Subject: Power distribution for our ion implanter gas box

We build ion implanters and need a rack-mount unit that shares one AC feed among six loads inside the gas box. We need about 100 a year, spares included. It is a middle-priced product.

The feed comes from an isolation transformer, because the whole box floats at high voltage: two lines, neutral and box earth, 120/240 V, 50/60 Hz, behind a 50 A breaker. Its cord fits a CS6375 inlet. Two loads take 14 A each at 240 V, on C20 plugs. On C14 plugs, three take up to 10 A and the fans 1 A, at 120 V. They never peak together; allow 35 A a line, lasting.

Each load is protected and switched from the front. One main switch cuts them all, and a passing sleeve must not knock it off. The front must show whether each line is live, whatever the switches say. A 12 mm finger must reach no live metal, and no panel may exceed 0.1 ohm to earth.

The frame is EIA-310, 24 inch, 3U, with M6 holes 592.1 mm apart across and 88.9 mm upward. The unit slides on angles through a 577 mm opening, so its top, sides and underside must be flush. There is 350 mm behind the ears, plugs excluded, and 40 mm ahead of the panel. One person lifts it: 8 kg at most.

Allow 200 N pull on each handle, 200 N push on any load's switch, 100 N on the main one and 100 N on an outlet. The air is still, 5 to 40 °C, and the outside is wiped with isopropanol. Once a year a technician tightens every power terminal.

We have an ordinary equipment builder's shop with machining, sheet work, welding and wiring benches, and outside suppliers for castings, mouldings, extrusions, finishes and catalogue parts.

---

**What a shared 50 A feed asks for**

1. **Branch ratings.** I load each breaker to 80% of its rating for lasting current. The 14 A loads get 20 A two-pole breakers (16 A lasting), the 10 A loads get 15 A single poles (12 A), and the fans get 1.6 A (1.3 A). That makes eight poles.

2. **A main breaker that also limits the sum.** The branch ratings on one line add up to 20 + 20 + 15 + 15 = 70 A, more than the feed can give. A two-pole 50 A main breaker ahead of them carries 40 A lasting, against the 35 A asked.

3. **The live lamp comes before everything.** A twin neon lamp is wired ahead of the main breaker, with each lens between one line and neutral. Each line's lamp lead has its own 0.5 A fuse.

**Where the switches sit**

4. **Rail-mounted breakers on the chassis, not on the panel.** If the panel carried them, ten power leads would come away with it at every yearly check. Instead the breakers clip to a 35 mm top-hat rail on a cross member, and their noses pass through a window. Only the lamp's leads and an earth lead tie the panel to the rest.

5. **The branch row.** Eight 18 mm modules make 144 mm. The window is 148 x 46 mm round 45 mm noses, and its widest gap is 3.5 mm, so a 12 mm finger stays out.

6. **The main breaker is sunk.** In the same row it would need only 36 mm more window, but its toggle would stand up to 12 mm proud of the panel, where a sleeve catches it. I set it back, so its toggle stays about 24 mm or more behind the panel's face. The 47 x 37 mm opening leaves 15 mm for a finger beside the toggle at either end of its throw. A sheet pocket closes the space round the nose.

7. **The main breaker lies on its side.** Upright, its 80 mm body would leave 22 mm above and 24 mm below for stiff AWG6 wire to turn. On its side, the wires leave along the width of the unit.

**Carrying a push and a pull**

8. **Cross member.** A 200 N push on the first 240 V breaker, the nearest to the middle, bends a 569.5 mm span. A flat 74 x 2 mm strip would see 27,800 N·mm / 49.3 mm³ = 560 MPa and yield. With 20 mm flanges, the weakest section, at the tie slots, sees 26,400 / 309 = 85 MPa, against about 160 MPa yield. The member gives about 1.5 mm.

9. **Saddle for the main breaker.** A hat-shaped saddle behind a 90 x 39 mm hole in the member holds a short rail. At 100 N its crown sees 2,450 N·mm / 32.8 mm³ = 75 MPa.

10. **Handles and posts.** Each handle's two M4 screws pass through the panel and a 15 mm square post. Two M4 screws in shear join each post to the chassis side. A 200 N pull puts 3,810 N·mm / 146 mm³ = 26 MPa in the 17 x 8 mm bar, against about 170 MPa yield, and 100 N / 8.8 mm² = 11 MPa in each side screw. The same four side screws release the whole front.

**A flush, light, closed box**

11. **Aluminium sheet, 2 mm 5052.** Top, sides and cover come to about 0.43 m², or 2.3 kg. In 1.2 mm steel they would weigh 4.0 kg and take the unit from 6.9 to 8.6 kg, over the limit.

12. **Flush skin.** The body is 574 mm wide in the 577 mm opening. Screws in the top, sides and cover are countersunk, and the top's earth stud has a flush head.

13. **No vents.** I estimate a loss of 27 W. Over 0.58 m² of skin at some 5 W/m²K, that is about 9 K on the skin. The air inside may run 20 K above the room.

14. **Depth.** The inlet reaches 58 mm into the box. Another 60 mm lets its AWG6 wires turn into the line terminals. The cross member and the sunk breaker fill the front. Body, connectors and screw heads end 312 mm behind the ears.

15. **Earth.** The feed's earth goes to a stud on the rear panel, then to a tinned brass bar with one screw per lug, and on to the chassis and front panel. The unpainted sheet parts get a conductive conversion coat. Paint is masked at the contact faces.

**Making 100 a year**

- Chassis, cover, cross member, saddles and tie bracket: laser cut and folded, with no tooling to pay off. They need reliefs where bends meet, and holes clear of the bends.
- Rear panel: laser cut, flat.
- Front panel: laser cut from 3 mm sheet, studs welded on, then powder coated.
- Pocket: laser cut, folded, black powder coat.
- Handles: round-edged 6063 bar, bent soft, aged, tapped and anodised. The legs stay straight where they are tapped.
- Posts and earth bar: sawn from stock bar, drilled and tapped in a jig.
- Bought: breakers, an 80 A comb busbar that feeds the eight poles alternately, rails, terminals, lamp, connectors, edging, clinch nuts, studs and screws.

**Order of assembly**

1. Press nuts and studs into the coated sheet parts.
2. Build the line and fuse terminals on the input saddle. Screw it, the neutral rail, the earth bar and the tie bracket under the chassis top.
3. Build the main breaker on its saddle, then saddle, branch row and comb on the cross member. Clamp the comb's feed and the branch leads on the bench.
4. Slide the member in from the front and screw it to the sides.
5. Fit the connectors to the rear panel, clamp the inlet's leads, and screw the panel on.
6. Wire and tie the harness with the fuse carriers out.
7. Fit lamp, handles, posts and pocket to the front panel. Pass it over the noses, screw the posts to the sides and connect its leads.
8. Check the lamp's leads, insert the fuses, test earth and insulation, and close the cover.

**Check against the brief**

- Feed of 35 A a line: 40 A by rating. Loads of 14, 10 and 1 A: 16, 12 and 1.3 A by rating. Neither is shown yet for the warm air inside, where breakers trip earlier. The maker's derating for heat and for breakers side by side has to be worked in, and both are to be tested at 40 °C outside. If a breaker falls short, its size or the box's cooling must change.
- Plugs and feed cord: met, with two C19 outlets, four C13 outlets and a CS6375 inlet.
- Separate switching, a guarded main switch and a lamp for each line: met, with six branch breakers, a main toggle 24 mm behind the panel's face and two lenses fed ahead of it.
- 12 mm finger: met by the gaps. The largest are 3.5 mm at the row and reliefs of about 5 mm in the corners of the pocket and the body.
- 0.1 ohm to earth: to be tested.
- Frame: met. Slots 11 mm high at 92 mm pitch accept the 88.9 mm holes.
- Flush top, sides and underside: met.
- 350 mm behind: met, 312 mm. 40 mm ahead: met, 32 mm at the handles.
- 8 kg: met by estimate, 6.9 kg.
- Handle loads: met by calculation. Switch loads: met by calculation for the sheet parts, to be tested on the breakers themselves. 100 N on an outlet: to be tested.
- 40 °C: to be tested, with about 60 °C expected inside.
- Isopropanol: to be tested by wiping the powder coat, the polycarbonate lamp lenses and the legends once printed.
- Yearly tightening: met, but with work. The unit has to come out of the frame. The breakers then need the front panel off, and the rail terminals, comb feed and earth bar need the cover off. The inlet's clamps need the rear panel off, with its short leads first freed at the rail terminals, the earth bar and the outlets.
- Cost: not costed. Parts and labour have to be priced for 100 a year before release, to see whether a middle price holds.

**Trade-offs I accept**

- With every branch at its lasting limit, the lines would draw 56 and 45 A, so the branches can't all be fully loaded at once.
- The cord, the inlet and the wires up to the main breaker rely on the transformer's breaker.
- A fuse terminal fitted the wrong way round leaves its lamp lead unfused, hence the check in step 8.
- The panel has no legends yet; they still have to be printed.

design.py (build123d, millimetres) builds the pieces and their assembly, and ends with product, the parts list, where each made piece names the folder of its shop programs. Its other words: bodies: what moves as one, the first standing still; joins: how the copies of a body hold; joints: a tree, each at 0 in the pose drawn; holds_by: the pair that keeps a setting, or hand, or load; stops: copies that meet at the end of a range; order: each copy with the way it comes from, and how far; show: about six seconds of the product at work; part_of: the larger machine; yearly: how many are made in a year; spec: the ratings, loads, sizes and flows of such a product; harnesses: wires and cables with their ends, holds and runs, cut to length. Part 1 of 2:

FILE: design.py
"""Gas box AC power distribution chassis: one feed, a main breaker, six breaker-protected branches."""
from build123d import *


# Front panel, EIA-310 24 inch 3U
PANEL_W, PANEL_H, PANEL_T, PANEL_R = 609.6, 132.5, 3, 1
MID = PANEL_H / 2
RACK_PITCH, RACK_SLOT = (592.1, 92), (11, 7)
WINDOW_X, MAIN_X, LAMP_X = 97, -156, -244
BEZEL, LENS, LENS_PITCH = (11.5, 2, 36), (8, 2, 14), 17
BOND_AT, WELD_COLLAR, WELD_STUD_L = (240, 45), 0.8, 12  # weld studs on the back
LAMP_CUT, LAMP_L, LAMP_PLAY, LAMP_GRIP = (9.5, 33), 22, 0.5, PANEL_T + 0.6
LAMP_TABS = {"L1": 11, "N": 0, "L2": -11}
OPENINGS = [(WINDOW_X, 148, 46), (MAIN_X, 47, 37), (LAMP_X, *LAMP_CUT)]  # branches, CB1, DS1
OPENING_R = 0.5

# Behind the panel: the pocket that closes CB1's opening, and the posts that join it to the chassis
POCKET_W, POCKET_H, POCKET_D, POCKET_CUT, POCKET_HOLE, CORNER_GAP = 90, 54, 34, (47, 38), 6, 0.4
POST, POST_L, POST_PITCH = 15, 96, 50

# Bow handles
HANDLE_X, HANDLE_PITCH, HANDLE_REACH, HANDLE_R = 278, 76.2, 28, 14
OVAL_W, OVAL_T = 17, 8
HANDLE_TAP, HANDLE_DRILL = 9, 11.5

# Holes for M3, M4 and the bonding stud
CLEAR = {3: 3.4, 4: 4.5}
WIDE_CLEAR = 4  # M3 into nuts that lie two bends apart
CLINCH = {3: 4.2, 4: 5.4}
SINK = {3: (3.6, 6.8), 4: (6.2, 9)}  # hole, countersink for ISO 10642
M4_CORE, STUD_D = 3.3, 6

T, BEND_R = 2, 2
BODY_W, BODY_D, TOP, COVER_Z = 574, 305, 130, 0
SIDE, BACK, BOTTOM, CEILING = BODY_W / 2, PANEL_T + BODY_D, COVER_Z + T, TOP - T
FLANGE, RELIEF, SEAM, INSET = 20, 5, 2, 12
INPUT_AT, INPUT_PITCH = (-146, 168), (90, 90)
STRIP_AT, STRIP_PITCH = (-7, 180), 130
BAR_AT, BAR_PITCH = (181, 218), 104
BRACKET_AT, BRACKET_PITCH = (182, 142), 63
STUD_AT = (250, 261)
COVER_PITCH, REAR_PITCH, LIP_X = 120, 66, [-170, 0, 170]
FRONT_LIPS = [(-240, 10), (185, 240)]  # open over the breakers' upper terminals, and clear of the brake's punch
SIDE_PLAY = 0.25  # beside posts and cross member; the open sides spring in or out to meet them

# Top-hat rails, IEC 60715 TH35-7.5
RAIL_W, RAIL_H, RAIL_BACK, RAIL_T, RAIL_R = 35, 7.5, 27, 1, 0.8
RAIL_SLOT, RAIL_PITCH = (15, 4.5), 25
BRANCH_RAIL, SHORT_RAIL, STRIP_RAIL = 175, 60, 150
RAIL_Y, FOOT, BARB = 58, 5.5, 0.8  # rail face; how far a device reaches behind it, and under its lips

# Breakers, DIN 43880; depths are taken from the rail's face
MODULE, NOSE, ROW_X, NOSE_D, SHELL_SEAM = 18, 45, 98.5, 63, 4.5
BREAKER_H, SHOULDER_D, CAGE_D, CAGE, CLAMP_DEPTH = 80, 44, 36, 7, 10
PIVOT_D, PIVOT_Z, DRUM_R, TOGGLE_W, LEVER_L, LEVER_T, THROW = 56.5, 13.5, 7, 9, 13.5, 4, 60
SEAT_X = MAIN_X + PIVOT_Z  # CB1, with its toggle in the middle of the opening and a finger's room on both sides
POLES = [2, 2, 1, 1, 1, 1]  # CB2 to CB7
ROW_W = MODULE * sum(POLES)
POLE_X = [ROW_X - ROW_W / 2 + MODULE * (i + 0.5) for i in range(sum(POLES))]
BREAKER_X = [ROW_X - ROW_W / 2 + MODULE * (sum(POLES[:i]) + n / 2) for i, n in enumerate(POLES)]

# Cross member behind the breakers, saddles and tie bracket
MEMBER_W, MEMBER_H, MEMBER_Y, MEMBER_PITCH = BODY_W - 2 * (T + SIDE_PLAY), 74, RAIL_Y + RAIL_H, 40
MEMBER_CUT, MAIN_PITCH, SADDLE_H = (90, 39), (120, 40), 36  # CB1 reaches through the web to its saddle
MEMBER_TIES = {"240 V": (ROW_X - ROW_W / 4, 1), "120 V": (ROW_X + ROW_W / 4, 1), "bond": (BOND_AT[0], 1),
               "lamp": (-65, 1), "main": (-222, -1)}  # x, upper or lower flange
EDGE_TIE, TIE_SLOT, TIE_PITCH = -185, (3, 6), 12  # the edge tie holds the lamp's wires along a flange
EDGE_STRIP = (INSET + TIE_SLOT[0] / 2 + FLANGE) / 2  # they lie on the flat between its slot and the flange's edge
FEED_TIE = (-45, 48)  # x, z of the bridge that holds the comb's feed flat on the web
BRACKET_X, BRACKET_W, BRACKET_H, SHELF, SHELF_TIE_Y = -28, 204, 30, 32, 28
SHELF_EDGE = INSET - T + SHELF
BRACKET_TIES, NEUTRAL_TIES = {"240 V": -112, "120 V": -22, "bond": 58}, [-70, 10]  # across the shelf, and along it

# Two-phase pin busbar with its feed blocks, and the breakers' own terminal screws
COMB, COMB_PIN, COMB_WALL = (ROW_W + 4, 12, 15), (5, 2), 1
FEEDER, PIN_D = (16, 20, COMB[2]), CAGE_D - CAGE / 2
CLAMP_Z, CLAMP_M, CLAMP_L, CLAMP_HEAD = (BREAKER_H - CLAMP_DEPTH) / 2, 5, 5, (6.5, 2)
CLAMP_SEAT = PIN_D + COMB_PIN[1] + CLAMP_L

# Terminals, earth bar and edging
TERMINAL_W, TERMINAL_L, TERMINAL_D, ENTRY_D, STOP_D, WELL_PITCH, FUSE_W = 10, 44, 36, 16, 24, 22, 8
NEUTRAL_AT = 10
NEUTRAL_X = [NEUTRAL_AT + TERMINAL_W * (i - 1.5) for i in range(4)]
BAR_L, BAR_W, BAR_T, CONE_SINK = 120, 12, 8, 6.5
LUG_T, WASHER_T, STUD_WASHER_T, STUD_NUT_H, SEAT_T = 0.8, 0.5, 0.7, 5.2, 1.6
LUG_X = [12 * (i - 3.5) for i in range(8)]
STUD_LUGS = [T + i * (LUG_T + STUD_WASHER_T + STUD_NUT_H) for i in (0, 1)]  # from a stud's head to the faces under its two lugs
TRIM_L, TRIM_T = 40, 1

# Rear panel and connectors
REAR_W, REAR_H, REAR_STUD = BODY_W - 8, 120, (5, 92)
INLET_X, INLET_D, INLET_PCD, INLET_L, INLET_WELL = -55, 63, 75, 60, 32  # CS6375
INLET_PINS = {"L1": (-12, 0), "L2": (12, 0), "N": (0, -12), "PE": (0, 12)}
CONNECTOR_T = 3
OUTLET_X = [40 + 40 * i for i in range(6)]
C19, C13 = (28, 36, 45), (24, 32, 40)  # IEC 60320 sheets J and F: body width, height, screw pitch
BLADES = {C19[2]: (8, 13, (2.6, 5.8), (20, 28)), C13[2]: (4, 14, (4.8, 2.6), (15.5, 23))}  # earth offset, line pitch, slot, nose
OUTLETS = [C19, C19, C13, C13, C13, C13]
OUTLET_L, OUTLET_TABS = 20, {"L": (-3, 8), "N": (-3, -8), "PE": (4, 0)}  # on the face, earth uppermost, line is on the right

ON, UNDER = (Align.CENTER, Align.CENTER, Align.MIN), (Align.CENTER, Align.CENTER, Align.MAX)
AHEAD, BEHIND = (Align.CENTER, Align.MAX, Align.CENTER), (Align.CENTER, Align.MIN, Align.CENTER)


def pair(pitch, middle=0):
    return [middle - pitch / 2, middle + pitch / 2]


def four(pitches, middle=(0, 0)):
    return [(a, b) for a in pair(pitches[0], middle[0]) for b in pair(pitches[1], middle[1])]


# Screw places: x, y on the top and the cover; x, z at the front and the rear
INPUT_HOLES, MAIN_HOLES = four(INPUT_PITCH, INPUT_AT), four(MAIN_PITCH, (SEAT_X, MID))
STRIP_HOLES = [(STRIP_AT[0], y) for y in pair(STRIP_PITCH, STRIP_AT[1])]
BRACKET_HOLES = [(x, BRACKET_AT[1]) for x in pair(BRACKET_PITCH, BRACKET_AT[0])]
BAR_HOLES = [(x, BAR_AT[1]) for x in pair(BAR_PITCH, BAR_AT[0])]
TOP_HOLES = {3: INPUT_HOLES + BRACKET_HOLES + STRIP_HOLES, 4: BAR_HOLES}
HANDLE_HOLES = [(x, z) for x in pair(2 * HANDLE_X) for z in pair(HANDLE_PITCH, MID)]
FLANGE_X = pair(BODY_W - 2 * INSET)
COVER_HOLES = [(x, PANEL_T + BODY_D / 2 + i * COVER_PITCH) for x in FLANGE_X for i in (-1, 0, 1)]
REAR_HOLES = [(x, z) for x in FLANGE_X for z in pair(REAR_PITCH, MID)] + [(x, TOP - INSET) for x in LIP_X]
COVER_LIP_HOLES = [(x, COVER_Z + INSET) for x in LIP_X]
RAIL_HOLES = [(x, MID) for x in pair(BRANCH_RAIL - RAIL_PITCH, ROW_X)]
SIDE_HOLES = {m: [(x, y, z) for x, z in four((BODY_W, pitch), (0, MID))]
              for m, y, pitch in [(3, MEMBER_Y + INSET, MEMBER_PITCH), (4, PANEL_T + POST / 2, POST_PITCH)]}
POCKET_HOLES = [(x, 0) for x in pair(POCKET_W + 2 * (INSET - T))]
CONNECTOR_HOLES = [(INLET_X + p.position.X, MID + p.position.Y) for p in PolarLocations(INLET_PCD / 2, 3)]
CONNECTOR_HOLES += [(x, z) for x, size in zip(OUTLET_X, OUTLETS) for z in pair(size[2], MID)]


def holes(plane, places, d, depth):
    """Round holes in the part being built, from a plane along its normal."""
    with BuildSketch(plane) as circles:
        with Locations(places):
            Circle(d / 2)
    extrude(circles.sketch, depth, mode=Mode.SUBTRACT)


def folded_box(width, depth, height):
    """A closed shell of chassis sheet behind y = 0, with a bend at every edge."""
    with BuildPart() as shell:
        Box(width, depth, height, align=BEHIND)
        fillet(shell.edges(), BEND_R + T)
        with BuildPart(Pos(0, T, 0), mode=Mode.SUBTRACT) as room:
            Box(width - 2 * T, depth - 2 * T, height - 2 * T, align=BEHIND)
            fillet(room.edges(), BEND_R)
    return shell.part


def folded_section(corners, t, r):
    """The section of a strip whose middle runs through the corners."""
    with BuildSketch() as section:
        with BuildLine():
            FilletPolyline(corners, radius=r + t / 2)
        trace(line_width=t)
    return section.sketch


def hat(width, height, length):
    """A hat section of chassis sheet along z, with its feet on y = 0."""
    half = [(width / 2 - T + FLANGE, T / 2), ((width - T) / 2, T / 2), ((width - T) / 2, height - T / 2)]
    with BuildPart() as strip:
        with BuildSketch():
            add(folded_section(half + [(-x, y) for x, y in reversed(half)], T, BEND_R))
        extrude(amount=length / 2, both=True)
    return strip.part


def make_front_panel():
    with BuildPart() as panel:
        with BuildSketch(Plane.XZ):
            with Locations((0, MID)):
                RectangleRounded(PANEL_W, PANEL_H, PANEL_R)
                with GridLocations(*RACK_PITCH, 2, 2):
                    SlotOverall(*RACK_SLOT, rotation=90, mode=Mode.SUBTRACT)
            for x, w, h in OPENINGS:
                with Locations((x, MID)):
                    RectangleRounded(w, h, OPENING_R, mode=Mode.SUBTRACT)
        extrude(amount=-PANEL_T)
        holes(Plane.XZ, HANDLE_HOLES, CLEAR[4], -PANEL_T)
    return panel.part


def make_handle():
    low, high = pair(HANDLE_PITCH)
    with BuildPart() as handle:
        with BuildLine(Plane.YZ):
            FilletPolyline((0, low), (-HANDLE_REACH, low), (-HANDLE_REACH, high), (0, high), radius=HANDLE_R)
        with BuildSketch(Plane.XZ):
            with Locations((0, low)):
                SlotOverall(OVAL_W, OVAL_T)
        sweep()
        holes(Plane.XZ, [(0, low), (0, high)], 4, HANDLE_TAP)
        holes(Plane.XZ, [(0, low), (0, high)], M4_CORE, HANDLE_DRILL)
    return handle.part


def make_panel_post():  # its outer face, tapped M4, is at x = 0
    with BuildPart() as post:
        Box(POST, POST, POST_L, align=(Align.MAX, Align.MIN, Align.CENTER))
        holes(Plane.XZ, [(HANDLE_X - MEMBER_W / 2, z) for z in pair(HANDLE_PITCH)], CLEAR[4], -POST)
        with Locations(Plane.YZ), Locations([(POST / 2, z) for z in pair(POST_PITCH)]):
            CounterSinkHole(2, CONE_SINK / 2, POST, 90)  # clears the screw's cone
    return post.part


def make_pocket():
    (low, high), back = pair(POCKET_H - T), POCKET_D - T / 2
    with BuildPart() as pocket:
        add(hat(POCKET_W, POCKET_D, POCKET_H - 2 * (T + CORNER_GAP)))
        with Locations([(0, POCKET_D, z) for z in pair(POCKET_H)]):
            Box(POCKET_W, 2 * RELIEF, 2 * RELIEF, mode=Mode.SUBTRACT)
        with BuildSketch(Plane.YZ):
            add(folded_section([(0, low), (back, low), (back, high), (0, high)], T, BEND_R))
        extrude(amount=POCKET_W / 2 - RELIEF, both=True)
        with Locations((0, 0, low), (0, 0, high)):  # these two walls close the corners
            Box(POCKET_W, POCKET_D - RELIEF, T, align=BEHIND)
        with Locations((0, back, 0)):
            Box(POCKET_CUT[0], T, POCKET_CUT[1], mode=Mode.SUBTRACT)
        holes(Plane.XZ, POCKET_HOLES, POCKET_HOLE, -T)
    return pocket.part


def make_chassis():
    lip = [(PANEL_T + RELIEF, TOP - T / 2), (PANEL_T + T / 2, TOP - T / 2), (PANEL_T + T / 2, TOP - FLANGE)]
    with BuildPart() as chassis:
        with Locations((0, PANEL_T - RELIEF, (TOP + BOTTOM) / 2)):
            add(folded_box(BODY_W, BODY_D + RELIEF, TOP - BOTTOM))
        split(bisect_by=Plane.XZ.offset(-PANEL_T), keep=Keep.BOTTOM)
        with Locations((0, PANEL_T + BODY_D / 2, TOP - FLANGE)):
            Box(BODY_W - 2 * FLANGE, BODY_D, TOP, align=UNDER, mode=Mode.SUBTRACT)
        # rear corner reliefs, and the seams between the lip and the side flanges
        for reach, top, height in [(RELIEF, TOP, FLANGE), (FLANGE, TOP - FLANGE, SEAM), (FLANGE, BOTTOM + RELIEF, RELIEF)]:
            with Locations([(x, BACK, top) for x in pair(BODY_W)]):
                Box(2 * reach, 2 * RELIEF, height, align=UNDER, mode=Mode.SUBTRACT)
        for left, right in FRONT_LIPS:
            with Locations(((left + right) / 2, PANEL_T, TOP)):
                Box(right - left + 2 * SEAM, 2 * RELIEF, T, align=UNDER, mode=Mode.SUBTRACT)
            with BuildSketch(Plane.YZ.offset(left)):
                add(folded_section(lip, T, BEND_R))
            extrude(amount=right - left)
        holes(Plane.XZ.offset(-BACK), REAR_HOLES, CLINCH[3], T)
        holes(Plane.XY.offset(BOTTOM), COVER_HOLES, CLINCH[3], T)
        holes(Plane.XY.offset(CEILING), [STUD_AT], STUD_D, T)
        for m, places in TOP_HOLES.items():
            with Locations([(x, y, TOP) for x, y in places]):
                CounterSinkHole(SINK[m][0] / 2, SINK[m][1] / 2, T, 90)
            with Locations([Plane(p, z_dir=(p[0], 0, 0)) for p in SIDE_HOLES[m]]):
                CounterSinkHole(SINK[m][0] / 2, SINK[m][1] / 2, T, 90)
    return chassis.part


def make_cover():
    front, rear, floor, lip = PANEL_T + T / 2, BACK - T / 2, COVER_Z + T / 2, COVER_Z + FLANGE
    with BuildPart() as cover:
        with BuildSketch(Plane.YZ):
            add(folded_section([(front + SEAM, lip), (front + SEAM, floor), (rear, floor), (rear, lip)], T, BEND_R))
        extrude(amount=SIDE - FLANGE - SEAM, both=True)
        with Locations((0, PANEL_T + (BODY_D + SEAM) / 2, COVER_Z)):
            Box(BODY_W - 2 * T, BODY_D - SEAM - 2 * RELIEF, T, align=ON)
        with Locations([Pos(x, y, COVER_Z) * Rot(180, 0, 0) for x, y in COVER_HOLES]):  # flush, to slide on the frame's angles
            CounterSinkHole(SINK[3][0] / 2, SINK[3][1] / 2, T, 90)
        holes(Plane.XZ.offset(-BACK), COVER_LIP_HOLES, CLINCH[3], T)
    return cover.part


def make_rear_panel():
    with BuildPart() as panel:
        with BuildSketch(Plane.XZ):
            with Locations((0, MID)):
                RectangleRounded(REAR_W, REAR_H, 2)
            for x, (w, h, _) in zip(OUTLET_X, OUTLETS):
                with Locations((x, MID)):
                    RectangleRounded(w + 0.6, h + 0.6, 2, mode=Mode.SUBTRACT)
        extrude(amount=-T)
        holes(Plane.XZ, [(INLET_X, MID)], INLET_D + 1, -T)
        holes(Plane.XZ, [REAR_STUD], STUD_D, -T)
        holes(Plane.XZ, CONNECTOR_HOLES, CLEAR[3], -T)
        holes(Plane.XZ, REAR_HOLES + COVER_LIP_HOLES, WIDE_CLEAR, -T)
    return panel.part


def make_cross_member():
    with BuildPart() as member:
        with Locations((0, 0, MID)):
            add(folded_box(MEMBER_W, 2 * FLANGE, MEMBER_H))
        split(bisect_by=Plane.XZ.offset(-FLANGE))
        with Locations([(x, 0, z) for x in pair(MEMBER_W) for z in pair(MEMBER_H, MID)]):
            Box(2 * RELIEF, FLANGE, 2 * RELIEF, align=BEHIND, mode=Mode.SUBTRACT)
        with Locations([(x, INSET, MID) for tie, _ in MEMBER_TIES.values() for x in pair(TIE_PITCH, tie)]):
            Box(*TIE_SLOT, MEMBER_H, mode=Mode.SUBTRACT)
        with Locations((EDGE_TIE, INSET, MID)):
            Box(*TIE_SLOT, MEMBER_H, rotation=(0, 0, 90), mode=Mode.SUBTRACT)
        with BuildSketch(Plane.XZ):
            with Locations((SEAT_X, MID)):
                RectangleRounded(*MEMBER_CUT, T)
            with Locations(FEED_TIE), GridLocations(0, TIE_PITCH, 1, 2):
                Rectangle(*TIE_SLOT, rotation=90)
        extrude(amount=-T, mode=Mode.SUBTRACT)
        holes(Plane.XZ, MAIN_HOLES, CLEAR[3], -T)
        holes(Plane.XZ, RAIL_HOLES, CLINCH[4], -T)
        holes(Plane.YZ.offset(-MEMBER_W / 2), [(INSET, z) for z in pair(MEMBER_PITCH, MID)], CLINCH[3], MEMBER_W)
    return member.part


def make_saddle(pitches):  # carries a short rail on its crown
    with BuildPart() as saddle:
        add(hat(pitches[0] - 2 * (INSET - T), SADDLE_H, pitches[1] + FLANGE))
        holes(Plane.XZ, four(pitches), CLINCH[3], -T)
        holes(Plane.XZ.offset(-SADDLE_H), [(0, z) for z in pair(RAIL_PITCH)], CLINCH[4], T)
    return saddle.part


def make_tie_bracket():
    web, foot, shelf = INSET - T / 2, -T / 2, T / 2 - BRACKET_H
    with BuildPart() as bracket:
        with BuildSketch(Plane.YZ.offset(BRACKET_X)):
            add(folded_section([(INSET - FLANGE, foot), (web, foot), (web, shelf), (SHELF_EDGE, shelf)], T, BEND_R))
        extrude(amount=BRACKET_W / 2, both=True)
        holes(Plane.XY, [(x, 0) for x in pair(BRACKET_PITCH)], CLINCH[3], -T)
        with Locations([(x, SHELF_TIE_Y, shelf) for tie in BRACKET_TIES.values() for x in pair(TIE_PITCH, tie)]):
            Box(*TIE_SLOT, T, mode=Mode.SUBTRACT)
        with Locations([(x, y, shelf) for x in NEUTRAL_TIES for y in pair(TIE_PITCH, SHELF_TIE_Y)]):
            Box(*TIE_SLOT, T, rotation=(0, 0, 90), mode=Mode.SUBTRACT)
    return bracket.part


def make_earth_bar():  # tapped M4 throughout
    with BuildPart() as bar:
        Box(BAR_L, BAR_W, BAR_T, align=UNDER)
        holes(Plane.XY, [(x, 0) for x in LUG_X], 4, -BAR_T)
        with GridLocations(BAR_PITCH, 0, 2, 1):
            CounterSinkHole(2, CONE_SINK / 2, BAR_T, 90)  # clears the screw's cone
    return bar.part


# Bought units. Those on a rail have its face at y = 0 and its length along x.
def make_rail(length):  # IEC 60715 TH35-7.5
    lip, back, wall = RAIL_T / 2, RAIL_H - RAIL_T / 2, (RAIL_BACK - RAIL_T) / 2
    half = [(lip, RAIL_W / 2), (lip, wall), (back, wall)]
    with BuildPart() as rail:
        with BuildSketch(Plane.YZ):
            add(folded_section(half + [(y, -z) for y, z in reversed(half)], RAIL_T, RAIL_R))
        extrude(amount=length / 2, both=True)
        with BuildSketch(Plane.XZ.offset(-RAIL_H)):
            with GridLocations(RAIL_PITCH, 0, length // RAIL_PITCH, 1):
                SlotOverall(*RAIL_SLOT)
        extrude(amount=RAIL_T, mode=Mode.SUBTRACT)
    return rail.part


def rail_seat():
    """Cuts the TH35 seat, with its hook and its sprung catch, in the part being built."""
    lips = RAIL_W / 2 + 0.1
    half = [(0, lips), (RAIL_T, lips), (RAIL_T, lips - BARB), (2.5, lips - BARB), (FOOT, lips + 0.5)]
    with BuildSketch(Plane.YZ) as seat:
        Polygon(*[(y, -z) for y, z in half], *reversed(half), align=None)
    extrude(seat.sketch, MODULE, both=True, mode=Mode.SUBTRACT)


def screw_wells(depth, pitch):
    """Sinks two clamp screws, out of a finger's reach, in the face at that depth."""
    holes(Plane.XZ.offset(depth), [(0, z) for z in pair(pitch)], 6, -3)
    with Locations([(0, 3 - depth, z) for z in pair(pitch)]):
        Box(5, 1.4, 1, mode=Mode.SUBTRACT)


def make_breaker(poles, on_comb=True):
    end, nose, recess, lip = BREAKER_H / 2, NOSE / 2, NOSE_D - 3.5, NOSE / 2 - 2.5
    with BuildPart() as pole:
        with BuildSketch(Plane.YZ) as side:
            Polygon((FOOT, -end), (FOOT, end), (-SHOULDER_D, end), (-SHOULDER_D, nose), (-NOSE_D, nose), (-NOSE_D, lip),
                    (-recess, lip), (-recess, 0), (-NOSE_D, -1.5), (-NOSE_D, -nose), (-SHOULDER_D, -nose), (-SHOULDER_D, -end), align=None)
            fillet(side.vertices().group_by(Axis.X)[0], 0.8)
        extrude(amount=MODULE / 2, both=True)
        chamfer(pole.faces().filter_by(Axis.X).edges(), 0.3)
        with Locations((SHELL_SEAM, -NOSE_D, 0)):  # where the shell halves meet
            Box(0.5, 0.5, NOSE, align=BEHIND, mode=Mode.SUBTRACT)
        with Locations((0, -PIVOT_D, PIVOT_Z)):  # cheeks beside the toggle
            Cylinder(DRUM_R + 1, MODULE - 2, rotation=(0, 90, 0))
        with BuildSketch(Plane.YZ.shift_origin((0, -PIVOT_D, PIVOT_Z))):  # its pocket, whose two edges stop it
            tips = [Vector(-LEVER_L, 0).rotate(Axis.Z, a) for a in pair(THROW)]
            Polygon((0, 0), *tips, align=None)
            offset(amount=LEVER_T / 2)
            Circle(DRUM_R + 0.2)
        extrude(amount=TOGGLE_W / 2 + 0.2, both=True, mode=Mode.SUBTRACT)
        with Locations((0, -PIVOT_D, PIVOT_Z)):  # pivot pin
            Cylinder(1.5, MODULE - 2, rotation=(0, 90, 0))
        with Locations((-5.5, -NOSE_D, -1)):  # indicator window in the ledge
            Box(4, 3.5, 2.5, align=BEHIND, mode=Mode.SUBTRACT)
        rail_seat()
        screw_wells(SHOULDER_D, 2 * CLAMP_Z)
        for z, gap in [(end, CAGE), (-end, COMB_PIN[1] if on_comb else CAGE)]:  # cages: wide open, or screwed shut on the comb's pin
            with Locations((0, -PIN_D, z)):
                Box(CAGE, gap, 2 * CLAMP_DEPTH, align=AHEAD, mode=Mode.SUBTRACT)
        if on_comb:
            holes(Plane.XZ.offset(PIN_D), [(0, -CLAMP_Z)], CLAMP_M, CLAMP_SEAT - PIN_D)
            holes(Plane.XZ.offset(CLAMP_SEAT), [(0, -CLAMP_Z)], CLAMP_HEAD[0] + 0.5, SHOULDER_D - CLAMP_SEAT)
    with BuildPart() as breaker:
        with GridLocations(MODULE, 0, poles, 1):
            add(pole.part)
    return breaker.part


def make_toggle(poles):
    with BuildPart() as toggle:
        with Locations((0, -LEVER_L, 0)):  # grip, which is also the tie bar of paired poles
            Box((poles - 1) * MODULE + TOGGLE_W, LEVER_T, LEVER_T, align=BEHIND)
        fillet(toggle.edges().group_by(Axis.Y)[0], 0.8)
        with GridLocations(MODULE, 0, poles, 1):
            Box(TOGGLE_W, LEVER_L - LEVER_T, LEVER_T, align=AHEAD)
            Cylinder(DRUM_R, TOGGLE_W, rotation=(0, 90, 0))
            Cylinder(1.6, TOGGLE_W, rotation=(0, 90, 0), mode=Mode.SUBTRACT)
    return toggle.part


def make_terminal_screw():  # captive in the breaker
    with BuildPart() as screw:
        Cylinder(CLAMP_HEAD[0] / 2, CLAMP_HEAD[1], align=ON)
        Cylinder(CLAMP_M / 2, CLAMP_L, align=UNDER)
        with Locations((0, 0, CLAMP_HEAD[1])):
            Box(CLAMP_HEAD[0], 1, 1, align=UNDER, mode=Mode.SUBTRACT)
    return screw.part


def make_comb():  # a pin in each pole's lower cage, L1 and L2 in turn
    with BuildPart() as comb:
        with Locations((0, COMB_WALL, -COMB[2] / 2)):
            Box(*COMB, align=AHEAD)
        with Locations([(x - ROW_X, 0, CLAMP_DEPTH / 2) for x in POLE_X]):
            Box(*COMB_PIN, CLAMP_DEPTH, align=AHEAD)
        for x in POLE_X[:2]:  # a feed block on each bar: entry at the back, clamp screw underneath
            with Locations((x - ROW_X, COMB_WALL + FEEDER[1], -COMB[2] / 2)):
                Box(*FEEDER, align=AHEAD)
                Box(CAGE, CLAMP_DEPTH, CAGE, align=AHEAD, mode=Mode.SUBTRACT)
            holes(Plane.XY.offset(-COMB[2]), [(x - ROW_X, FEEDER[1] - CLAMP_DEPTH / 2)], 6, 2)
    return comb.part


def make_terminal(width):
    with BuildPart() as terminal:
        with Locations((0, FOOT, 0)):
            Box(width, TERMINAL_D + FOOT, TERMINAL_L, align=AHEAD)
        chamfer(terminal.edges().filter_by(Axis.X).group_by(Axis.Y)[0], 6)
        rail_seat()
        screw_wells(TERMINAL_D, WELL_PITCH)
        holes(Plane.XZ.offset(TERMINAL_D), [(0, 0)], 3, -14)  # shaft for a bridge
        with Locations([(0, -ENTRY_D, z) for z in pair(TERMINAL_L)]):
            Box(width - 3, CAGE, 2 * CLAMP_DEPTH, mode=Mode.SUBTRACT)
    return terminal.part


def make_fuse_terminal():  # the fuse lies between the bridge's shaft and the lamp's clamp
    with BuildPart() as terminal:
        add(make_terminal(FUSE_W))
        with Locations((0, -TERMINAL_D, WELL_PITCH / 2)):  # the carrier takes the fuse out with it, and bares that clamp's screw
            Box(FUSE_W, 26, 14, align=AHEAD)
    return terminal.part


def make_bridge(ways, pitch):
    with BuildPart() as bridge:
        Box(ways * pitch - 2, 4, 6, align=AHEAD)
        with BuildSketch(Plane.XZ):
            with GridLocations(pitch, 0, ways, 1):
                Circle(1.5)
        extrude(amount=-12)
    return bridge.part


def make_end_stop():
    with BuildPart() as stop:
        with Locations((0, FOOT, 0)):
            Box(TERMINAL_W, STOP_D + FOOT, TERMINAL_L, align=AHEAD)
        chamfer(stop.edges().filter_by(Axis.X).group_by(Axis.Y)[0], 4)
        rail_seat()
        screw_wells(STOP_D, WELL_PITCH)
    return stop.part


def make_lamp():
    w, h = LAMP_CUT[0] - LAMP_PLAY, LAMP_CUT[1] - LAMP_PLAY
    wing = [(PANEL_T, LAMP_CUT[1] / 2), (LAMP_GRIP, LAMP_CUT[1] / 2 + BARB), (PANEL_T + 6, h / 2)]
    with BuildPart() as lamp:
        Box(*BEZEL, align=AHEAD)
        chamfer(lamp.edges().group_by(Axis.Y)[0], 0.6)
        with BuildSketch(Plane.XZ):
            RectangleRounded(w, h, OPENING_R)
        extrude(amount=-LAMP_L)
        with BuildSketch(Plane.YZ):  # sprung wings, whose slope takes up the panel's thickness and coat
            Polygon(*[(y, -z) for y, z in wing], *reversed(wing), align=None)
        extrude(amount=2.5, both=True)
        with Locations([(0, LAMP_L, z) for z in LAMP_TABS.values()]):
            Box(4.8, 7, 0.8, align=BEHIND)
    return lamp.part


def make_lamp_lens():
    with BuildPart() as lens:
        Box(*LENS, align=AHEAD)
        fillet(lens.edges().group_by(Axis.Y)[0], 0.6)
    return lens.part


def make_inlet():  # CS6375 locking inlet, earthed through its shell
    with BuildPart() as inlet:
        with BuildSketch(Plane.XZ):
            Circle(INLET_PCD / 2 + 5)
            with PolarLocations(INLET_PCD / 2, 3):
                Circle(CLEAR[3] / 2, mode=Mode.SUBTRACT)
        extrude(amount=-CONNECTOR_T)
        with BuildSketch(Plane.XZ):
            Circle(INLET_D / 2)
        extrude(amount=INLET_L)
        with BuildSketch(Plane.XZ.offset(-CONNECTOR_T)):
            Circle(INLET_D / 2 - 2)
        extrude(amount=INLET_WELL, mode=Mode.SUBTRACT)
        with BuildSketch(Plane.XZ.offset(INLET_WELL - CONNECTOR_T)):
            Circle(15)
            Circle(12.6, mode=Mode.SUBTRACT)
            with PolarLocations(14, 3):
                Rectangle(10, 16, mode=Mode.SUBTRACT)
            Circle(3)
        extrude(amount=5 - INLET_WELL)
        holes(Plane.XZ.offset(INLET_L), list(INLET_PINS.values()), 7, -CLAMP_DEPTH)
    return inlet.part


def make_outlet(w, h, pitch):  # IEC 60320, on end
    with BuildPart() as outlet:
        with BuildSketch(Plane.XZ):
            RectangleRounded(w + 4, pitch + 9, 5)
            with GridLocations(0, pitch, 1, 2):
                Circle(CLEAR[3] / 2, mode=Mode.SUBTRACT)
        extrude(amount=-CONNECTOR_T)
        with BuildSketch(Plane.XZ):
            RectangleRounded(w, h, 2)
        extrude(amount=OUTLET_L)
        with BuildSketch(Plane.XZ.offset(-CONNECTOR_T)):  # room for the plug's shroud and blades
            across, between, blade, nose = BLADES[pitch]
            RectangleRounded(w - 2, h - 2, 3)
            RectangleRounded(*nose, 3.5, mode=Mode.SUBTRACT)
            with Locations([(-across / 2, z) for z in pair(between)] + [(across / 2, 0)]):
                Rectangle(*blade)
        extrude(amount=OUTLET_L - 1, mode=Mode.SUBTRACT)
        with Locations([(x, -OUTLET_L, z) for x, z in OUTLET_TABS.values()]):
            Box(6.3, 8, 0.8, align=AHEAD)
    return outlet.part


def make_edge_trim(length):  # over a cut edge at y = 0 that wires cross
    with BuildPart() as trim:
        with Locations((0, TRIM_T, 0)):
            Box(length, 4 + TRIM_T, T + 2 * TRIM_T, align=AHEAD)
        fillet(trim.edges().filter_by(Axis.X).group_by(Axis.Y)[-1], TRIM_T)
        Box(length, 4, T, align=AHEAD, mode=Mode.SUBTRACT)
    return trim.part


# Standard parts
def make_flush_screw(m, length):  # ISO 10642
    with BuildPart() as screw:
        Cylinder(m / 2, length, align=UNDER)
        Cone(m / 2, 1.12 * m, 0.62 * m, align=UNDER)
        with BuildSketch():
            RegularPolygon((m + 1) / 4, 6, major_radius=False)
        extrude(amount=-0.4 * m, mode=Mode.SUBTRACT)
    return screw.part


def make_pan_screw(m, length):  # ISO 7045
    d, k = {3: (5.6, 2.4), 4: (8, 3.1)}[m]
    with BuildPart() as screw:
        Cylinder(d / 2, k, align=ON)
        fillet(screw.edges().sort_by(Axis.Z)[-1], k / 2)
        Cylinder(m / 2, length, align=UNDER)
        with Locations((0, 0, k)):
            with PolarLocations(0, 2, 0, 180):
                Box(m - 0.2, m / 5, k / 2, align=UNDER, mode=Mode.SUBTRACT)
    return screw.part


def make_nut(m, flats, height, collar=0):  # ISO 4032, or ISO 10511 with its collar
    with BuildPart() as nut:
        with BuildSketch():
            RegularPolygon(flats / 2, 6, major_radius=False)
        extrude(amount=height)
        Cylinder(flats / 2 - 0.2, height + collar, align=ON)
        Hole(m / 2)
    return nut.part


def make_clinch_nut(m):
    d, h = {3: (6.3, 1.5), 4: (7.9, 2)}[m]
    with BuildPart() as nut:
        Cylinder(d / 2, h, align=ON)
        Cylinder(CLINCH[m] / 2, 0.9, align=UNDER)
        Hole(m / 2)
    return nut.part


def make_washer(bore, d, t):
    with BuildPart() as washer:
        Cylinder(d / 2, t, align=ON)
        Hole(bore / 2)
    return washer.part


def make_earth_stud():
    with BuildPart() as stud:
        Cylinder(STUD_D / 2, 20, align=ON)
    return stud.part


def make_weld_stud(m):  # ISO 13918 PT
    with BuildPart() as stud:
        Cylinder(m / 2 + 0.75, WELD_COLLAR, align=ON)
        Cylinder(m / 2, WELD_STUD_L, align=ON)
    return stud.part


# Places
UP, DOWN, FORE, AFT, LEFT, RIGHT = (0, 0, 1), (0, 0, -1), (0, -1, 0), (0, 1, 0), (-1, 0, 0), (1, 0, 0)
BRANCH = Pos(ROW_X, RAIL_Y, MID)
MAIN = Pos(SEAT_X, RAIL_Y + SADDLE_H, MID) * Rot(0, -90, 0)  # CB1 is worked through its opening, at the back of the pocket
STRIP = Plane((*STRIP_AT, CEILING - RAIL_H), x_dir=AFT, z_dir=RIGHT).location
INPUT = Plane((*INPUT_AT, CEILING - SADDLE_H - RAIL_H), x_dir=RIGHT, z_dir=FORE).location
LINE_X, FUSE_X = pair(TERMINAL_W), pair(2 * TERMINAL_W + FUSE_W)  # on the input rail
SEATS = [MAIN] + [Pos(x, RAIL_Y, MID) for x in BREAKER_X]
PIVOTS = [seat * Pos(0, -PIVOT_D, PIVOT_Z) for seat in SEATS]
COMB_Y, COMB_Z = RAIL_Y - PIN_D, MID - BREAKER_H / 2  # the comb draws out on the cover's side
TRIMS = [(x, MEMBER_Y + FLANGE, MID + side * (MEMBER_H - T) / 2) for x, side in MEMBER_TIES.values()]
LUGS = [(BAR_AT[0] + x, BAR_AT[1]) for x in LUG_X]


def level(places, z, way):
    return [Plane((x, y, z), z_dir=way).location for x, y in places]


def upright(places, y, way):
    return [Plane((x, y, z), x_dir=RIGHT, z_dir=way).location for x, z in places]

STUDS = level([STUD_AT], TOP, DOWN) + upright([REAR_STUD], BACK + T, FORE)

if __name__ == "__main__":
    handle, post, lens, short_rail, end_stop = make_handle(), make_panel_post(), make_lamp_lens(), make_rail(SHORT_RAIL), make_end_stop()
    double, single, double_toggle, single_toggle = make_breaker(2), make_breaker(1), make_toggle(2), make_toggle(1)
    terminal, fuse_terminal = make_terminal(TERMINAL_W), make_fuse_terminal()
    line_bridge, trim = make_bridge(2, (TERMINAL_W + FUSE_W) / 2), make_edge_trim(TRIM_L)
    c19, c13, off = make_outlet(*C19), make_outlet(*C13), Rot(THROW / 2, 0, 0)
    flush3, flush4, earth_stud, weld_stud = make_flush_screw(3, 10), make_flush_screw(4, 10), make_earth_stud(), make_weld_stud(4)
    pan3, long3, pan4, long4 = make_pan_screw(3, 8), make_pan_screw(3, 12), make_pan_screw(4, 8), make_pan_screw(4, 25)
    clinch3, clinch4 = make_clinch_nut(3), make_clinch_nut(4)
    lock_nut, nut4, earth_nut = make_nut(3, 5.5, 2.4, 1.6), make_nut(4, 7, 3.2), make_nut(6, 10, STUD_NUT_H)
    washer3, washer4, washer6 = make_washer(3.2, 7, WASHER_T), make_washer(4.3, 9, WASHER_T), make_washer(6.4, 11, STUD_WASHER_T)
    pocket, bracket, bond = Pos(SEAT_X, PANEL_T, MID), Pos(*BRACKET_AT, CEILING), upright([BOND_AT], PANEL_T, AFT)[0]
    pocket_studs = [pocket * p for p in upright(POCKET_HOLES, 0, AFT)]
    rings = [p * Pos(0, 0, z + LUG_T) for p in STUDS for z in STUD_LUGS] + [bond * Pos(0, 0, SEAT_T + LUG_T)]
    sides = {m: [Plane(p, z_dir=(p[0], 0, 0)).location for p in places] for m, places in SIDE_HOLES.items()}
    rail_screws = upright(RAIL_HOLES, MEMBER_Y - RAIL_T, FORE)
    rail_screws += [rail * p for rail in (MAIN, INPUT) for p in upright([(x, 0) for x in pair(RAIL_PITCH)], RAIL_H - RAIL_T, FORE)]
    clamp, clamps = make_terminal_screw(), upright([(x, MID - CLAMP_Z) for x in POLE_X], RAIL_Y - CLAMP_SEAT, FORE)
    rows = [(BRANCH, ROW_W), (STRIP * Pos(NEUTRAL_AT, 0, 0), 4 * TERMINAL_W), (MAIN, 2 * MODULE), (INPUT, 2 * (TERMINAL_W + FUSE_W))]
    assembly = Compound(children=[
        Location() * make_chassis(),  # Chassis-1
        Location() * make_front_panel(),  # Front panel-1
        Location() * make_cover(),  # Cover-1
        Pos(0, BACK, 0) * make_rear_panel(),  # Rear panel-1
        Pos(0, MEMBER_Y, 0) * make_cross_member(),  # Cross member-1
        Pos(SEAT_X, MEMBER_Y + T, MID) * make_saddle(MAIN_PITCH),  # Main saddle-1
        Plane((*INPUT_AT, CEILING), x_dir=FORE, z_dir=RIGHT).location * make_saddle(INPUT_PITCH),  # Input saddle-1
        pocket * make_pocket(),  # Pocket-1
        bracket * make_tie_bracket(),  # Tie bracket-1
        Pos(*BAR_AT, CEILING) * make_earth_bar(),  # Earth bar-1
        *[Pos(x, 0, MID) * handle for x in pair(2 * HANDLE_X)],  # Handle
        *[Pos(x, PANEL_T, MID) * Rot(0, turn, 0) * post for x, turn in zip(pair(MEMBER_W), (180, 0))],  # Panel post
        BRANCH * make_rail(BRANCH_RAIL),  # Branch rail-1
        MAIN * short_rail,  # Main rail-1
        INPUT * short_rail,  # Input rail-1
        STRIP * make_rail(STRIP_RAIL),  # Terminal rail-1
        Pos(ROW_X, COMB_Y, COMB_Z) * make_comb(),  # Comb busbar-1
        SEATS[0] * make_breaker(2, on_comb=False),  # Main breaker-1
        *[p * double for p in SEATS[1:3]],  # Supply breaker
        *[p * single for p in SEATS[3:6]],  # Branch breaker
        SEATS[6] * single,  # Small breaker-1
        PIVOTS[0] * off * double_toggle,  # Main toggle-1
        *[p * off * double_toggle for p in PIVOTS[1:3]],  # Supply toggle
        *[p * off * single_toggle for p in PIVOTS[3:6]],  # Branch toggle
        PIVOTS[6] * off * single_toggle,  # Small toggle-1
        *[p * clamp for p in clamps[:4]],  # Supply screw
        *[p * clamp for p in clamps[4:7]],  # Branch screw
        clamps[7] * clamp,  # Small screw-1
        Pos(LAMP_X, 0, MID) * make_lamp(),  # Indicator bezel-1
        *[Pos(LAMP_X, -BEZEL[1], z) * lens for z in pair(LENS_PITCH, MID)],  # Lamp lens
        *[INPUT * Pos(x, 0, 0) * terminal for x in LINE_X],  # Line terminal
        *[INPUT * Pos(x, 0, 0) * fuse_terminal for x in FUSE_X],  # Fuse terminal
        *[INPUT * Pos((a + b) / 2, -TERMINAL_D, 0) * line_bridge for a, b in zip(LINE_X, FUSE_X)],  # Line bridge
        *[STRIP * Pos(x, 0, 0) * terminal for x in NEUTRAL_X],  # Neutral terminal
        STRIP * Pos(NEUTRAL_AT, -TERMINAL_D, 0) * make_bridge(4, TERMINAL_W),  # Neutral bridge-1
        *[rail * Pos(x, 0, 0) * end_stop for rail, row in rows for x in pair(row + TERMINAL_W)],  # End stop
        Pos(INLET_X, BACK + T, MID) * make_inlet(),  # Inlet-1
        *[Pos(x, BACK + T, MID) * c19 for x in OUTLET_X[:2]],  # Outlet C19
        *[Pos(x, BACK + T, MID) * c13 for x in OUTLET_X[2:]],  # Outlet C13
        *[Pos(p) * trim for p in TRIMS],  # Edge trim
        bracket * Pos(BRACKET_X, SHELF_EDGE, T / 2 - BRACKET_H) * make_edge_trim(BRACKET_W),  # Bracket trim-1
        *[p * earth_stud for p in STUDS],  # Earth stud
        bond * make_weld_stud(STUD_D),  # Bond stud-1
        bond * make_washer(8.4, 16, SEAT_T),  # Bond washer-1
        *[p * washer6 for p in rings],  # Earth washer
        *[p * Pos(0, 0, STUD_WASHER_T) * earth_nut for p in rings],  # Earth nut
        *[p * weld_stud for p in pocket_studs],  # Weld stud
        *[p * Pos(0, 0, T) * washer4 for p in pocket_studs],  # Pocket washer
        *[p * Pos(0, 0, T + WASHER_T) * nut4 for p in pocket_studs],  # Pocket nut
        *[p * flush3 for p in level(TOP_HOLES[3], TOP, UP) + sides[3]],  # Flush screw
        *[p * flush4 for p in level(BAR_HOLES, TOP, UP)],  # Bar screw
        *[p * flush4 for p in sides[4]],  # Post screw
        *[p * washer4 for p in upright(HANDLE_HOLES, PANEL_T + POST, AFT)],  # Handle washer
        *[p * long4 for p in upright(HANDLE_HOLES, PANEL_T + POST + WASHER_T, AFT)],  # Handle screw
        *[p * pan4 for p in rail_screws],  # Rail screw
        *[p * pan3 for p in upright(MAIN_HOLES, MEMBER_Y, FORE)],  # Saddle screw
        *[p * washer4 for p in level(LUGS, CEILING - BAR_T - LUG_T, DOWN)],  # Lug washer
        *[p * pan4 for p in level(LUGS, CEILING - BAR_T - LUG_T - WASHER_T, DOWN)],  # Lug screw
        *[p * pan3 for p in upright(REAR_HOLES + COVER_LIP_HOLES, BACK + T, AFT)],  # Rear screw
        *[p * flush3 for p in level(COVER_HOLES, COVER_Z, DOWN)],  # Cover screw
        *[p * long3 for p in upright(CONNECTOR_HOLES, BACK + T + CONNECTOR_T, AFT)],  # Connector screw
        *[p * lock_nut for p in upright(CONNECTOR_HOLES, BACK, FORE)],  # Connector nut
        *[p * washer3 for p in level(STRIP_HOLES, CEILING - RAIL_T, DOWN)],  # Rail washer
        *[p * lock_nut for p in level(STRIP_HOLES, CEILING - RAIL_T - WASHER_T, DOWN)],  # Lock nut
        *[p * clinch3 for p in upright(REAR_HOLES + COVER_LIP_HOLES, BACK - T, FORE)],  # Rear clinch nut
        *[p * clinch3 for p in level(COVER_HOLES, BOTTOM + T, UP)],  # Cover clinch nut
        *[p * Pos(0, 0, -2 * T - SIDE_PLAY) * Rot(180, 0, 0) * clinch3 for p in sides[3]],  # Side clinch nut
        *[p * clinch3 for p in level(INPUT_HOLES + BRACKET_HOLES, CEILING - T, DOWN) + upright(MAIN_HOLES, MEMBER_Y + 2 * T, AFT)],  # Foot clinch nut
        *[p * Pos(0, 0, -RAIL_T - T) * Rot(180, 0, 0) * clinch4 for p in rail_screws],  # Rail clinch nut
    ])


def copies(piece, last, first=1):
    return [f"{piece}-{i}" for i in range(first, last + 1)]


def put(names, way, travel=40):
    return {"put": names, "from": way, "travel": travel}


def round_flange(names, way, inward):
    """From the open underside, past a flange, to a place behind it."""
    return {"put": names, "path": [Vector(way) * 30, Vector(inward) * 20, Vector(DOWN) * 140]}


def ring_nuts(numbers, way, travel=40):
    return [put([f"Earth {piece}-{i}"], way, travel) for i in numbers for piece in ("washer", "nut")]


def made(folder, material, finish):
    return {"folder": folder, "material": material, "finish": finish}


def unit(name, finish, grams, material="PA6 V0"):
    return {"bought": name, "finish": finish, "material": material, "grams": grams}


def thread(male, m, start, stop):
    return {"male": male, "d": m, "pitch": {4: 0.7, 5: 0.8, 6: 1}[m], "from": start, "to": stop}


def breaker_unit(kind, poles, rating, finish):
    name = f"DIN-rail circuit breaker {poles}-pole {rating} 277 V"
    return {f"{kind} breaker": unit(name, finish, 120 * poles), f"{kind} toggle": unit(name, "black plastic", 2 * poles)}


def row_unit(kind, poles, rating):
    """A breaker on the comb, with the screws of its lower terminals."""
    parts = breaker_unit(kind, poles, rating, "#dedbd2 plastic")
    shell, xs = parts[f"{kind} breaker"], [p.position.X for p in GridLocations(MODULE, 0, poles, 1)]
    shell["threads"] = [thread(False, CLAMP_M, (x, -CLAMP_SEAT, -CLAMP_Z), (x, CLAMP_L - CLAMP_SEAT, -CLAMP_Z)) for x in xs]
    screw = unit(shell["bought"], "zinc steel", 1, "bolt steel 23MnB4") | {"threads": [thread(True, CLAMP_M, (0, 0, 0), (0, 0, -CLAMP_L))]}
    return parts | {f"{kind} screw": screw}


def rail_unit(length):
    return unit(f"slotted top-hat rail IEC 60715 TH35-7.5, cut to {length}", "zinc steel", round(0.33 * length), "steel DC01")


def stud_unit(m, grams):
    threads = [thread(True, m, (0, 0, WELD_COLLAR), (0, 0, WELD_STUD_L))]
    return unit(f"weld stud ISO 13918 PT M{m}x{WELD_STUD_L}", "aluminium", grams, SHEET) | {"threads": threads}


BUSBAR = "insulated pin busbar, 2-phase, 8 pins at 18 mm, 80 A, with end caps and two 25 mm2 feed blocks"
LAMP = "snap-in twin neon indicator lamp 125 V 0.5 W, common return"
BREAKERS = ["Main breaker-1"] + copies("Supply breaker", 2) + copies("Branch breaker", 3) + ["Small breaker-1"]
TOGGLES = [name.replace("breaker", "toggle") for name in BREAKERS]
SWITCHES = [f"CB{i}" for i in range(1, 8)]
ROW, CIRCUITS = BREAKERS[1:], SWITCHES[1:]
ROW_SCREWS = [copies("Supply screw", 2), copies("Supply screw", 4, 3)] + [[name.replace("breaker", "screw")] for name in ROW[2:]]
SOCKETS = copies("Outlet C19", 2) + copies("Outlet C13", 4)
NEUTRALS, INPUTS = copies("Neutral terminal", 4), copies("Line terminal", 2) + copies("Fuse terminal", 2)
RAILS = [f"{rail} rail-1" for rail in ("Branch", "Terminal", "Main", "Input")]
SHEET = "aluminium 5052-H32"


# Wiring: inlet, line terminals, CB1, comb, branch breakers, outlets
ON_BENCH = {"after": "Comb busbar-1"}  # clamped or tied before the cross member goes in


def end(on, by, out, pins):
    """Wire ends on one copy: pins maps each name to its place."""
    pins = {name: list(Vector(at)) for name, at in pins.items()}
    return {"on": on, "by": by, "out": out, "pins": pins, "at": [sum(c) / len(pins) for c in zip(*pins.values())]}


def entry(on, by, rail, x, side):
    return {"on": on, "by": by, "out": rail.z_axis.direction * side, "at": (rail * Pos(x, -ENTRY_D, side * TERMINAL_L / 2)).position}


def inlet_end(net):  # clamped on the bench, before the rear panel goes on
    x, z = INLET_PINS[net]
    return {"on": "Inlet-1", "by": "screw", "out": FORE, "at": (INLET_X + x, BACK + T - INLET_L, MID + z), "after": "Connector nut-1"}


def outlet_end(i, tabs):
    return end(SOCKETS[i], "spade 6.3", FORE, {tab: (OUTLET_X[i] + OUTLET_TABS[tab][0], BACK + T - OUTLET_L, MID + OUTLET_TABS[tab][1]) for tab in tabs})


def main_end(i, side):
    return {"on": "Main breaker-1", "by": "ferrule", "out": (-side, 0, 0), "at": (MAIN * Pos(pair(MODULE)[i], -CAGE_D, side * BREAKER_H / 2)).position}


def feeder_end(i):
    return {"on": "Comb busbar-1", "by": "ferrule", "out": AFT, "at": (POLE_X[i], COMB_Y + COMB_WALL + FEEDER[1], COMB_Z - FEEDER[2] / 2)}


def pole_end(i):
    return {"on": ROW[POLE_OF[i]], "by": "ferrule", "out": UP, "at": (POLE_X[i], RAIL_Y - CAGE_D, MID + BREAKER_H / 2)} | ON_BENCH


def lug_end(i, out=AFT):
    return {"on": "Earth bar-1", "by": "ring M4", "at": (*LUGS[i], CEILING - BAR_T), "out": out, "row": DOWN}


def stud_end(i, lug, out):
    return {"on": f"Earth stud-{i + 1}", "by": "ring M6", "at": (STUDS[i] * Pos(0, 0, STUD_LUGS[lug])).position, "out": out, "row": STUDS[i].z_axis.direction}


def member_tie(x, side, bundle, along=AFT, inset=INSET):
    return {"tie": "Cross member-1", "at": (x, MEMBER_Y + inset, MID + side * (MEMBER_H + TRIM_T + bundle) / 2), "along": along}


def bracket_tie(x, bundle, along=AFT):
    return {"tie": "Tie bracket-1", "at": (BRACKET_AT[0] + x, BRACKET_AT[1] + SHELF_TIE_Y, CEILING - BRACKET_H - (TRIM_T + bundle) / 2), "along": along}


POLE_OF = [i for i, n in enumerate(POLES) for _ in range(n)]
POLE_RUNS = [75, 69, 69, 75]
LINES = {"L1": "black", "L2": "red"}
# Each wire's lasting current is 80% of its breaker's rating. The branches share the feed's 40 A, and CB1 limits their sum.
VOLTS, FEED, FEED_A, BOND = 240, "AWG6 600 V", 40, "AWG10 600 V green-yellow"
BRANCHES = 2 * [("AWG12 600 V", 16)] + 3 * [("AWG14 600 V", 12)] + [("AWG18 600 V", 1.3)]
HARNESSES = [
    *[{"name": f"Inlet {net}", "after": "@rear", "ends": {"inlet": inlet_end(net), "line": entry(INPUTS[i], "screw", INPUT, LINE_X[i], -1)},
       "runs": [["inlet", mm, "line"]], "wires": [[f"{net} in", "inlet.1", "line.1", f"{FEED} {LINES[net]}", FEED_A]]}
      for i, (net, mm) in enumerate([("L1", 125), ("L2", 141)])],
    {"name": "Inlet neutral", "after": "@rear", "ends": {"inlet": inlet_end("N"), "N": entry(NEUTRALS[1], "screw", STRIP, NEUTRAL_X[1], -1)},
     "runs": [["inlet", 112, "N"]], "wires": [["N", "inlet.1", "N.1", f"{FEED} white", FEED_A]]},
    {"name": "Main feed", "after": "@breakers",
     "ends": {**{f"line{i}": entry(INPUTS[i], "screw", INPUT, LINE_X[i], 1) for i in (0, 1)}, **{f"main{i}": main_end(i, 1) for i in (0, 1)}},
     "holds": {"member": member_tie(*MEMBER_TIES["main"], 13)},
     "runs": [["line0", 128, (-200, 120, 38), "member", 76, "main0"], ["line1", 138, (-196, 120, 32), "member", 95, "main1"]],
     "wires": [[f"{net} in", f"line{i}.1", f"main{i}.1", f"{FEED} {LINES[net]}", FEED_A] for i, net in enumerate(LINES)]},
    {"name": "Comb feed", **ON_BENCH,
     "ends": {**{f"main{i}": main_end(i, -1) for i in (0, 1)}, **{f"comb{i}": feeder_end(i) for i in (0, 1)}},
     "holds": {"member": {"tie": "Cross member-1", "at": (FEED_TIE[0], MEMBER_Y - 6, FEED_TIE[1]), "along": RIGHT}},
     "runs": [["main0", 55, "member", 118, (-5, 60, 28), (18, 69, 20), "comb0"], ["main1", 64, "member", 140, (0, 60, 27), (30, 74, 21), "comb1"]],
     "wires": [[net, f"main{i}.1", f"comb{i}.1", f"{FEED} {LINES[net]}", FEED_A] for i, net in enumerate(LINES)]},
    # DS1 lies ahead of CB1: each lens shows one line against neutral, through a fuse of its own; fully insulated receptacles
    {"name": "Lamp", "after": "@rear",
     "ends": {**{net: entry(INPUTS[i + 2], "ferrule", INPUT, FUSE_X[i], 1) for i, net in enumerate(LINES)},
              "N": entry(NEUTRALS[0], "ferrule", STRIP, NEUTRAL_X[0], -1),
              "DS1": end("Indicator bezel-1", "spade 4.8", AFT, {net: (LAMP_X, LAMP_L, MID + z) for net, z in LAMP_TABS.items()})},
     "holds": {"member": member_tie(*MEMBER_TIES["lamp"], 6) | ON_BENCH, "edge": member_tie(EDGE_TIE, 1, 6, LEFT, EDGE_STRIP) | ON_BENCH},
     "runs": [["L1", 146, (-84, 118, 84), "member", 138, "edge", 130, (-228, 58, 107), (-258, 56, 88), "DS1"],
              ["L2", 120, (-82, 120, 84), "member"], ["N", 118, "member"]],
     "wires": [*[[f"{net} lamp", f"{net}.1", f"DS1.{net}", f"AWG18 600 V {colour}", 0.01] for net, colour in LINES.items()],
               ["N", "N.1", "DS1.N", "AWG18 600 V white", 0.01]]},
    {"name": "240 V branches", "after": "@rear",
     "ends": {**{f"pole{i}": pole_end(i) for i in range(4)}, **{f"out{i}": outlet_end(i, ["L", "N"]) for i in range(2)}},
     "holds": {"member": member_tie(*MEMBER_TIES["240 V"], 10) | ON_BENCH, "bracket": bracket_tie(BRACKET_TIES["240 V"], 10)},
     "runs": [*[[f"pole{i}", mm, "member"] for i, mm in enumerate(POLE_RUNS)], ["member", 100, "bracket", 128, "out0"], ["bracket", 122, "out1"]],
     "wires": [[f"{CIRCUITS[i]} {net}", f"pole{2 * i + k}.1", f"out{i}.{'LN'[k]}", f"{BRANCHES[i][0]} {LINES[net]}", BRANCHES[i][1]]
               for i in range(2) for k, net in enumerate(LINES)]},
    {"name": "120 V branches", "after": "@rear",
     "ends": {**{f"pole{i}": pole_end(i + 2) for i in range(2, 6)}, **{f"out{i}": outlet_end(i, ["L"]) for i in range(2, 6)}},
     "holds": {"member": member_tie(*MEMBER_TIES["120 V"], 9) | ON_BENCH, "bracket": bracket_tie(BRACKET_TIES["120 V"], 9)},
     "runs": [*[[f"pole{i}", mm, "member"] for i, mm in enumerate(POLE_RUNS, 2)], ["member", 103, "bracket"],
              *[["bracket", mm, f"out{i}"] for i, mm in enumerate([128, 118, 128, 148], 2)]],
     "wires": [[f"{CIRCUITS[i]} L", f"pole{i}.1", f"out{i}.L", f"{BRANCHES[i][0]} black", BRANCHES[i][1]] for i in range(2, 6)]},
    {"name": "Neutrals", "after": "@rear",
     "ends": {**{f"N{i + 2}": entry(NEUTRALS[i], "ferrule", STRIP, x, 1) for i, x in enumerate(NEUTRAL_X)},
              **{f"out{i}": outlet_end(i, ["N"]) for i in range(2, 6)}},
     "holds": {name: bracket_tie(x, 8, RIGHT) for name, x in zip(("near", "far"), NEUTRAL_TIES)},
     "runs": [*[[f"N{i}", mm, (70, 176, 82), "near"] for i, mm in enumerate([104, 104, 106, 110], 2)], ["near", 138, "out2"], ["near", 145, "out3"],
              ["near", 85, (160, 170, 84), "far", 138, "out4"], ["far", 145, "out5"]],
     "wires": [["N", f"N{i}.1", f"out{i}.N", f"{BRANCHES[i][0]} white", BRANCHES[i][1]] for i in range(2, 6)]},
    {"name": "Earth", "after": "Connector nut-1", "ends": {"inlet": inlet_end("PE"), "stud": stud_end(1, 0, DOWN)},
     "runs": [["inlet", 150, "stud"]], "wires": [["PE", "inlet.1", "stud.1", f"{FEED} green-yellow"]]},
    {"name": "Rear link", "after": "@rear", "ends": {"stud": stud_end(1, 1, RIGHT) | {"after": "Earth nut-3"}, "bar": lug_end(0, LEFT)},
     "runs": [["stud", 150, "bar"]], "wires": [["PE", "stud.1", "bar.1", BOND]]},
    {"name": "Earth link", "after": "@rear", "ends": {"stud": stud_end(0, 0, LEFT), "bar": lug_end(7)},
     "runs": [["stud", 44, "bar"]], "wires": [["PE", "stud.1", "bar.1", BOND]]},
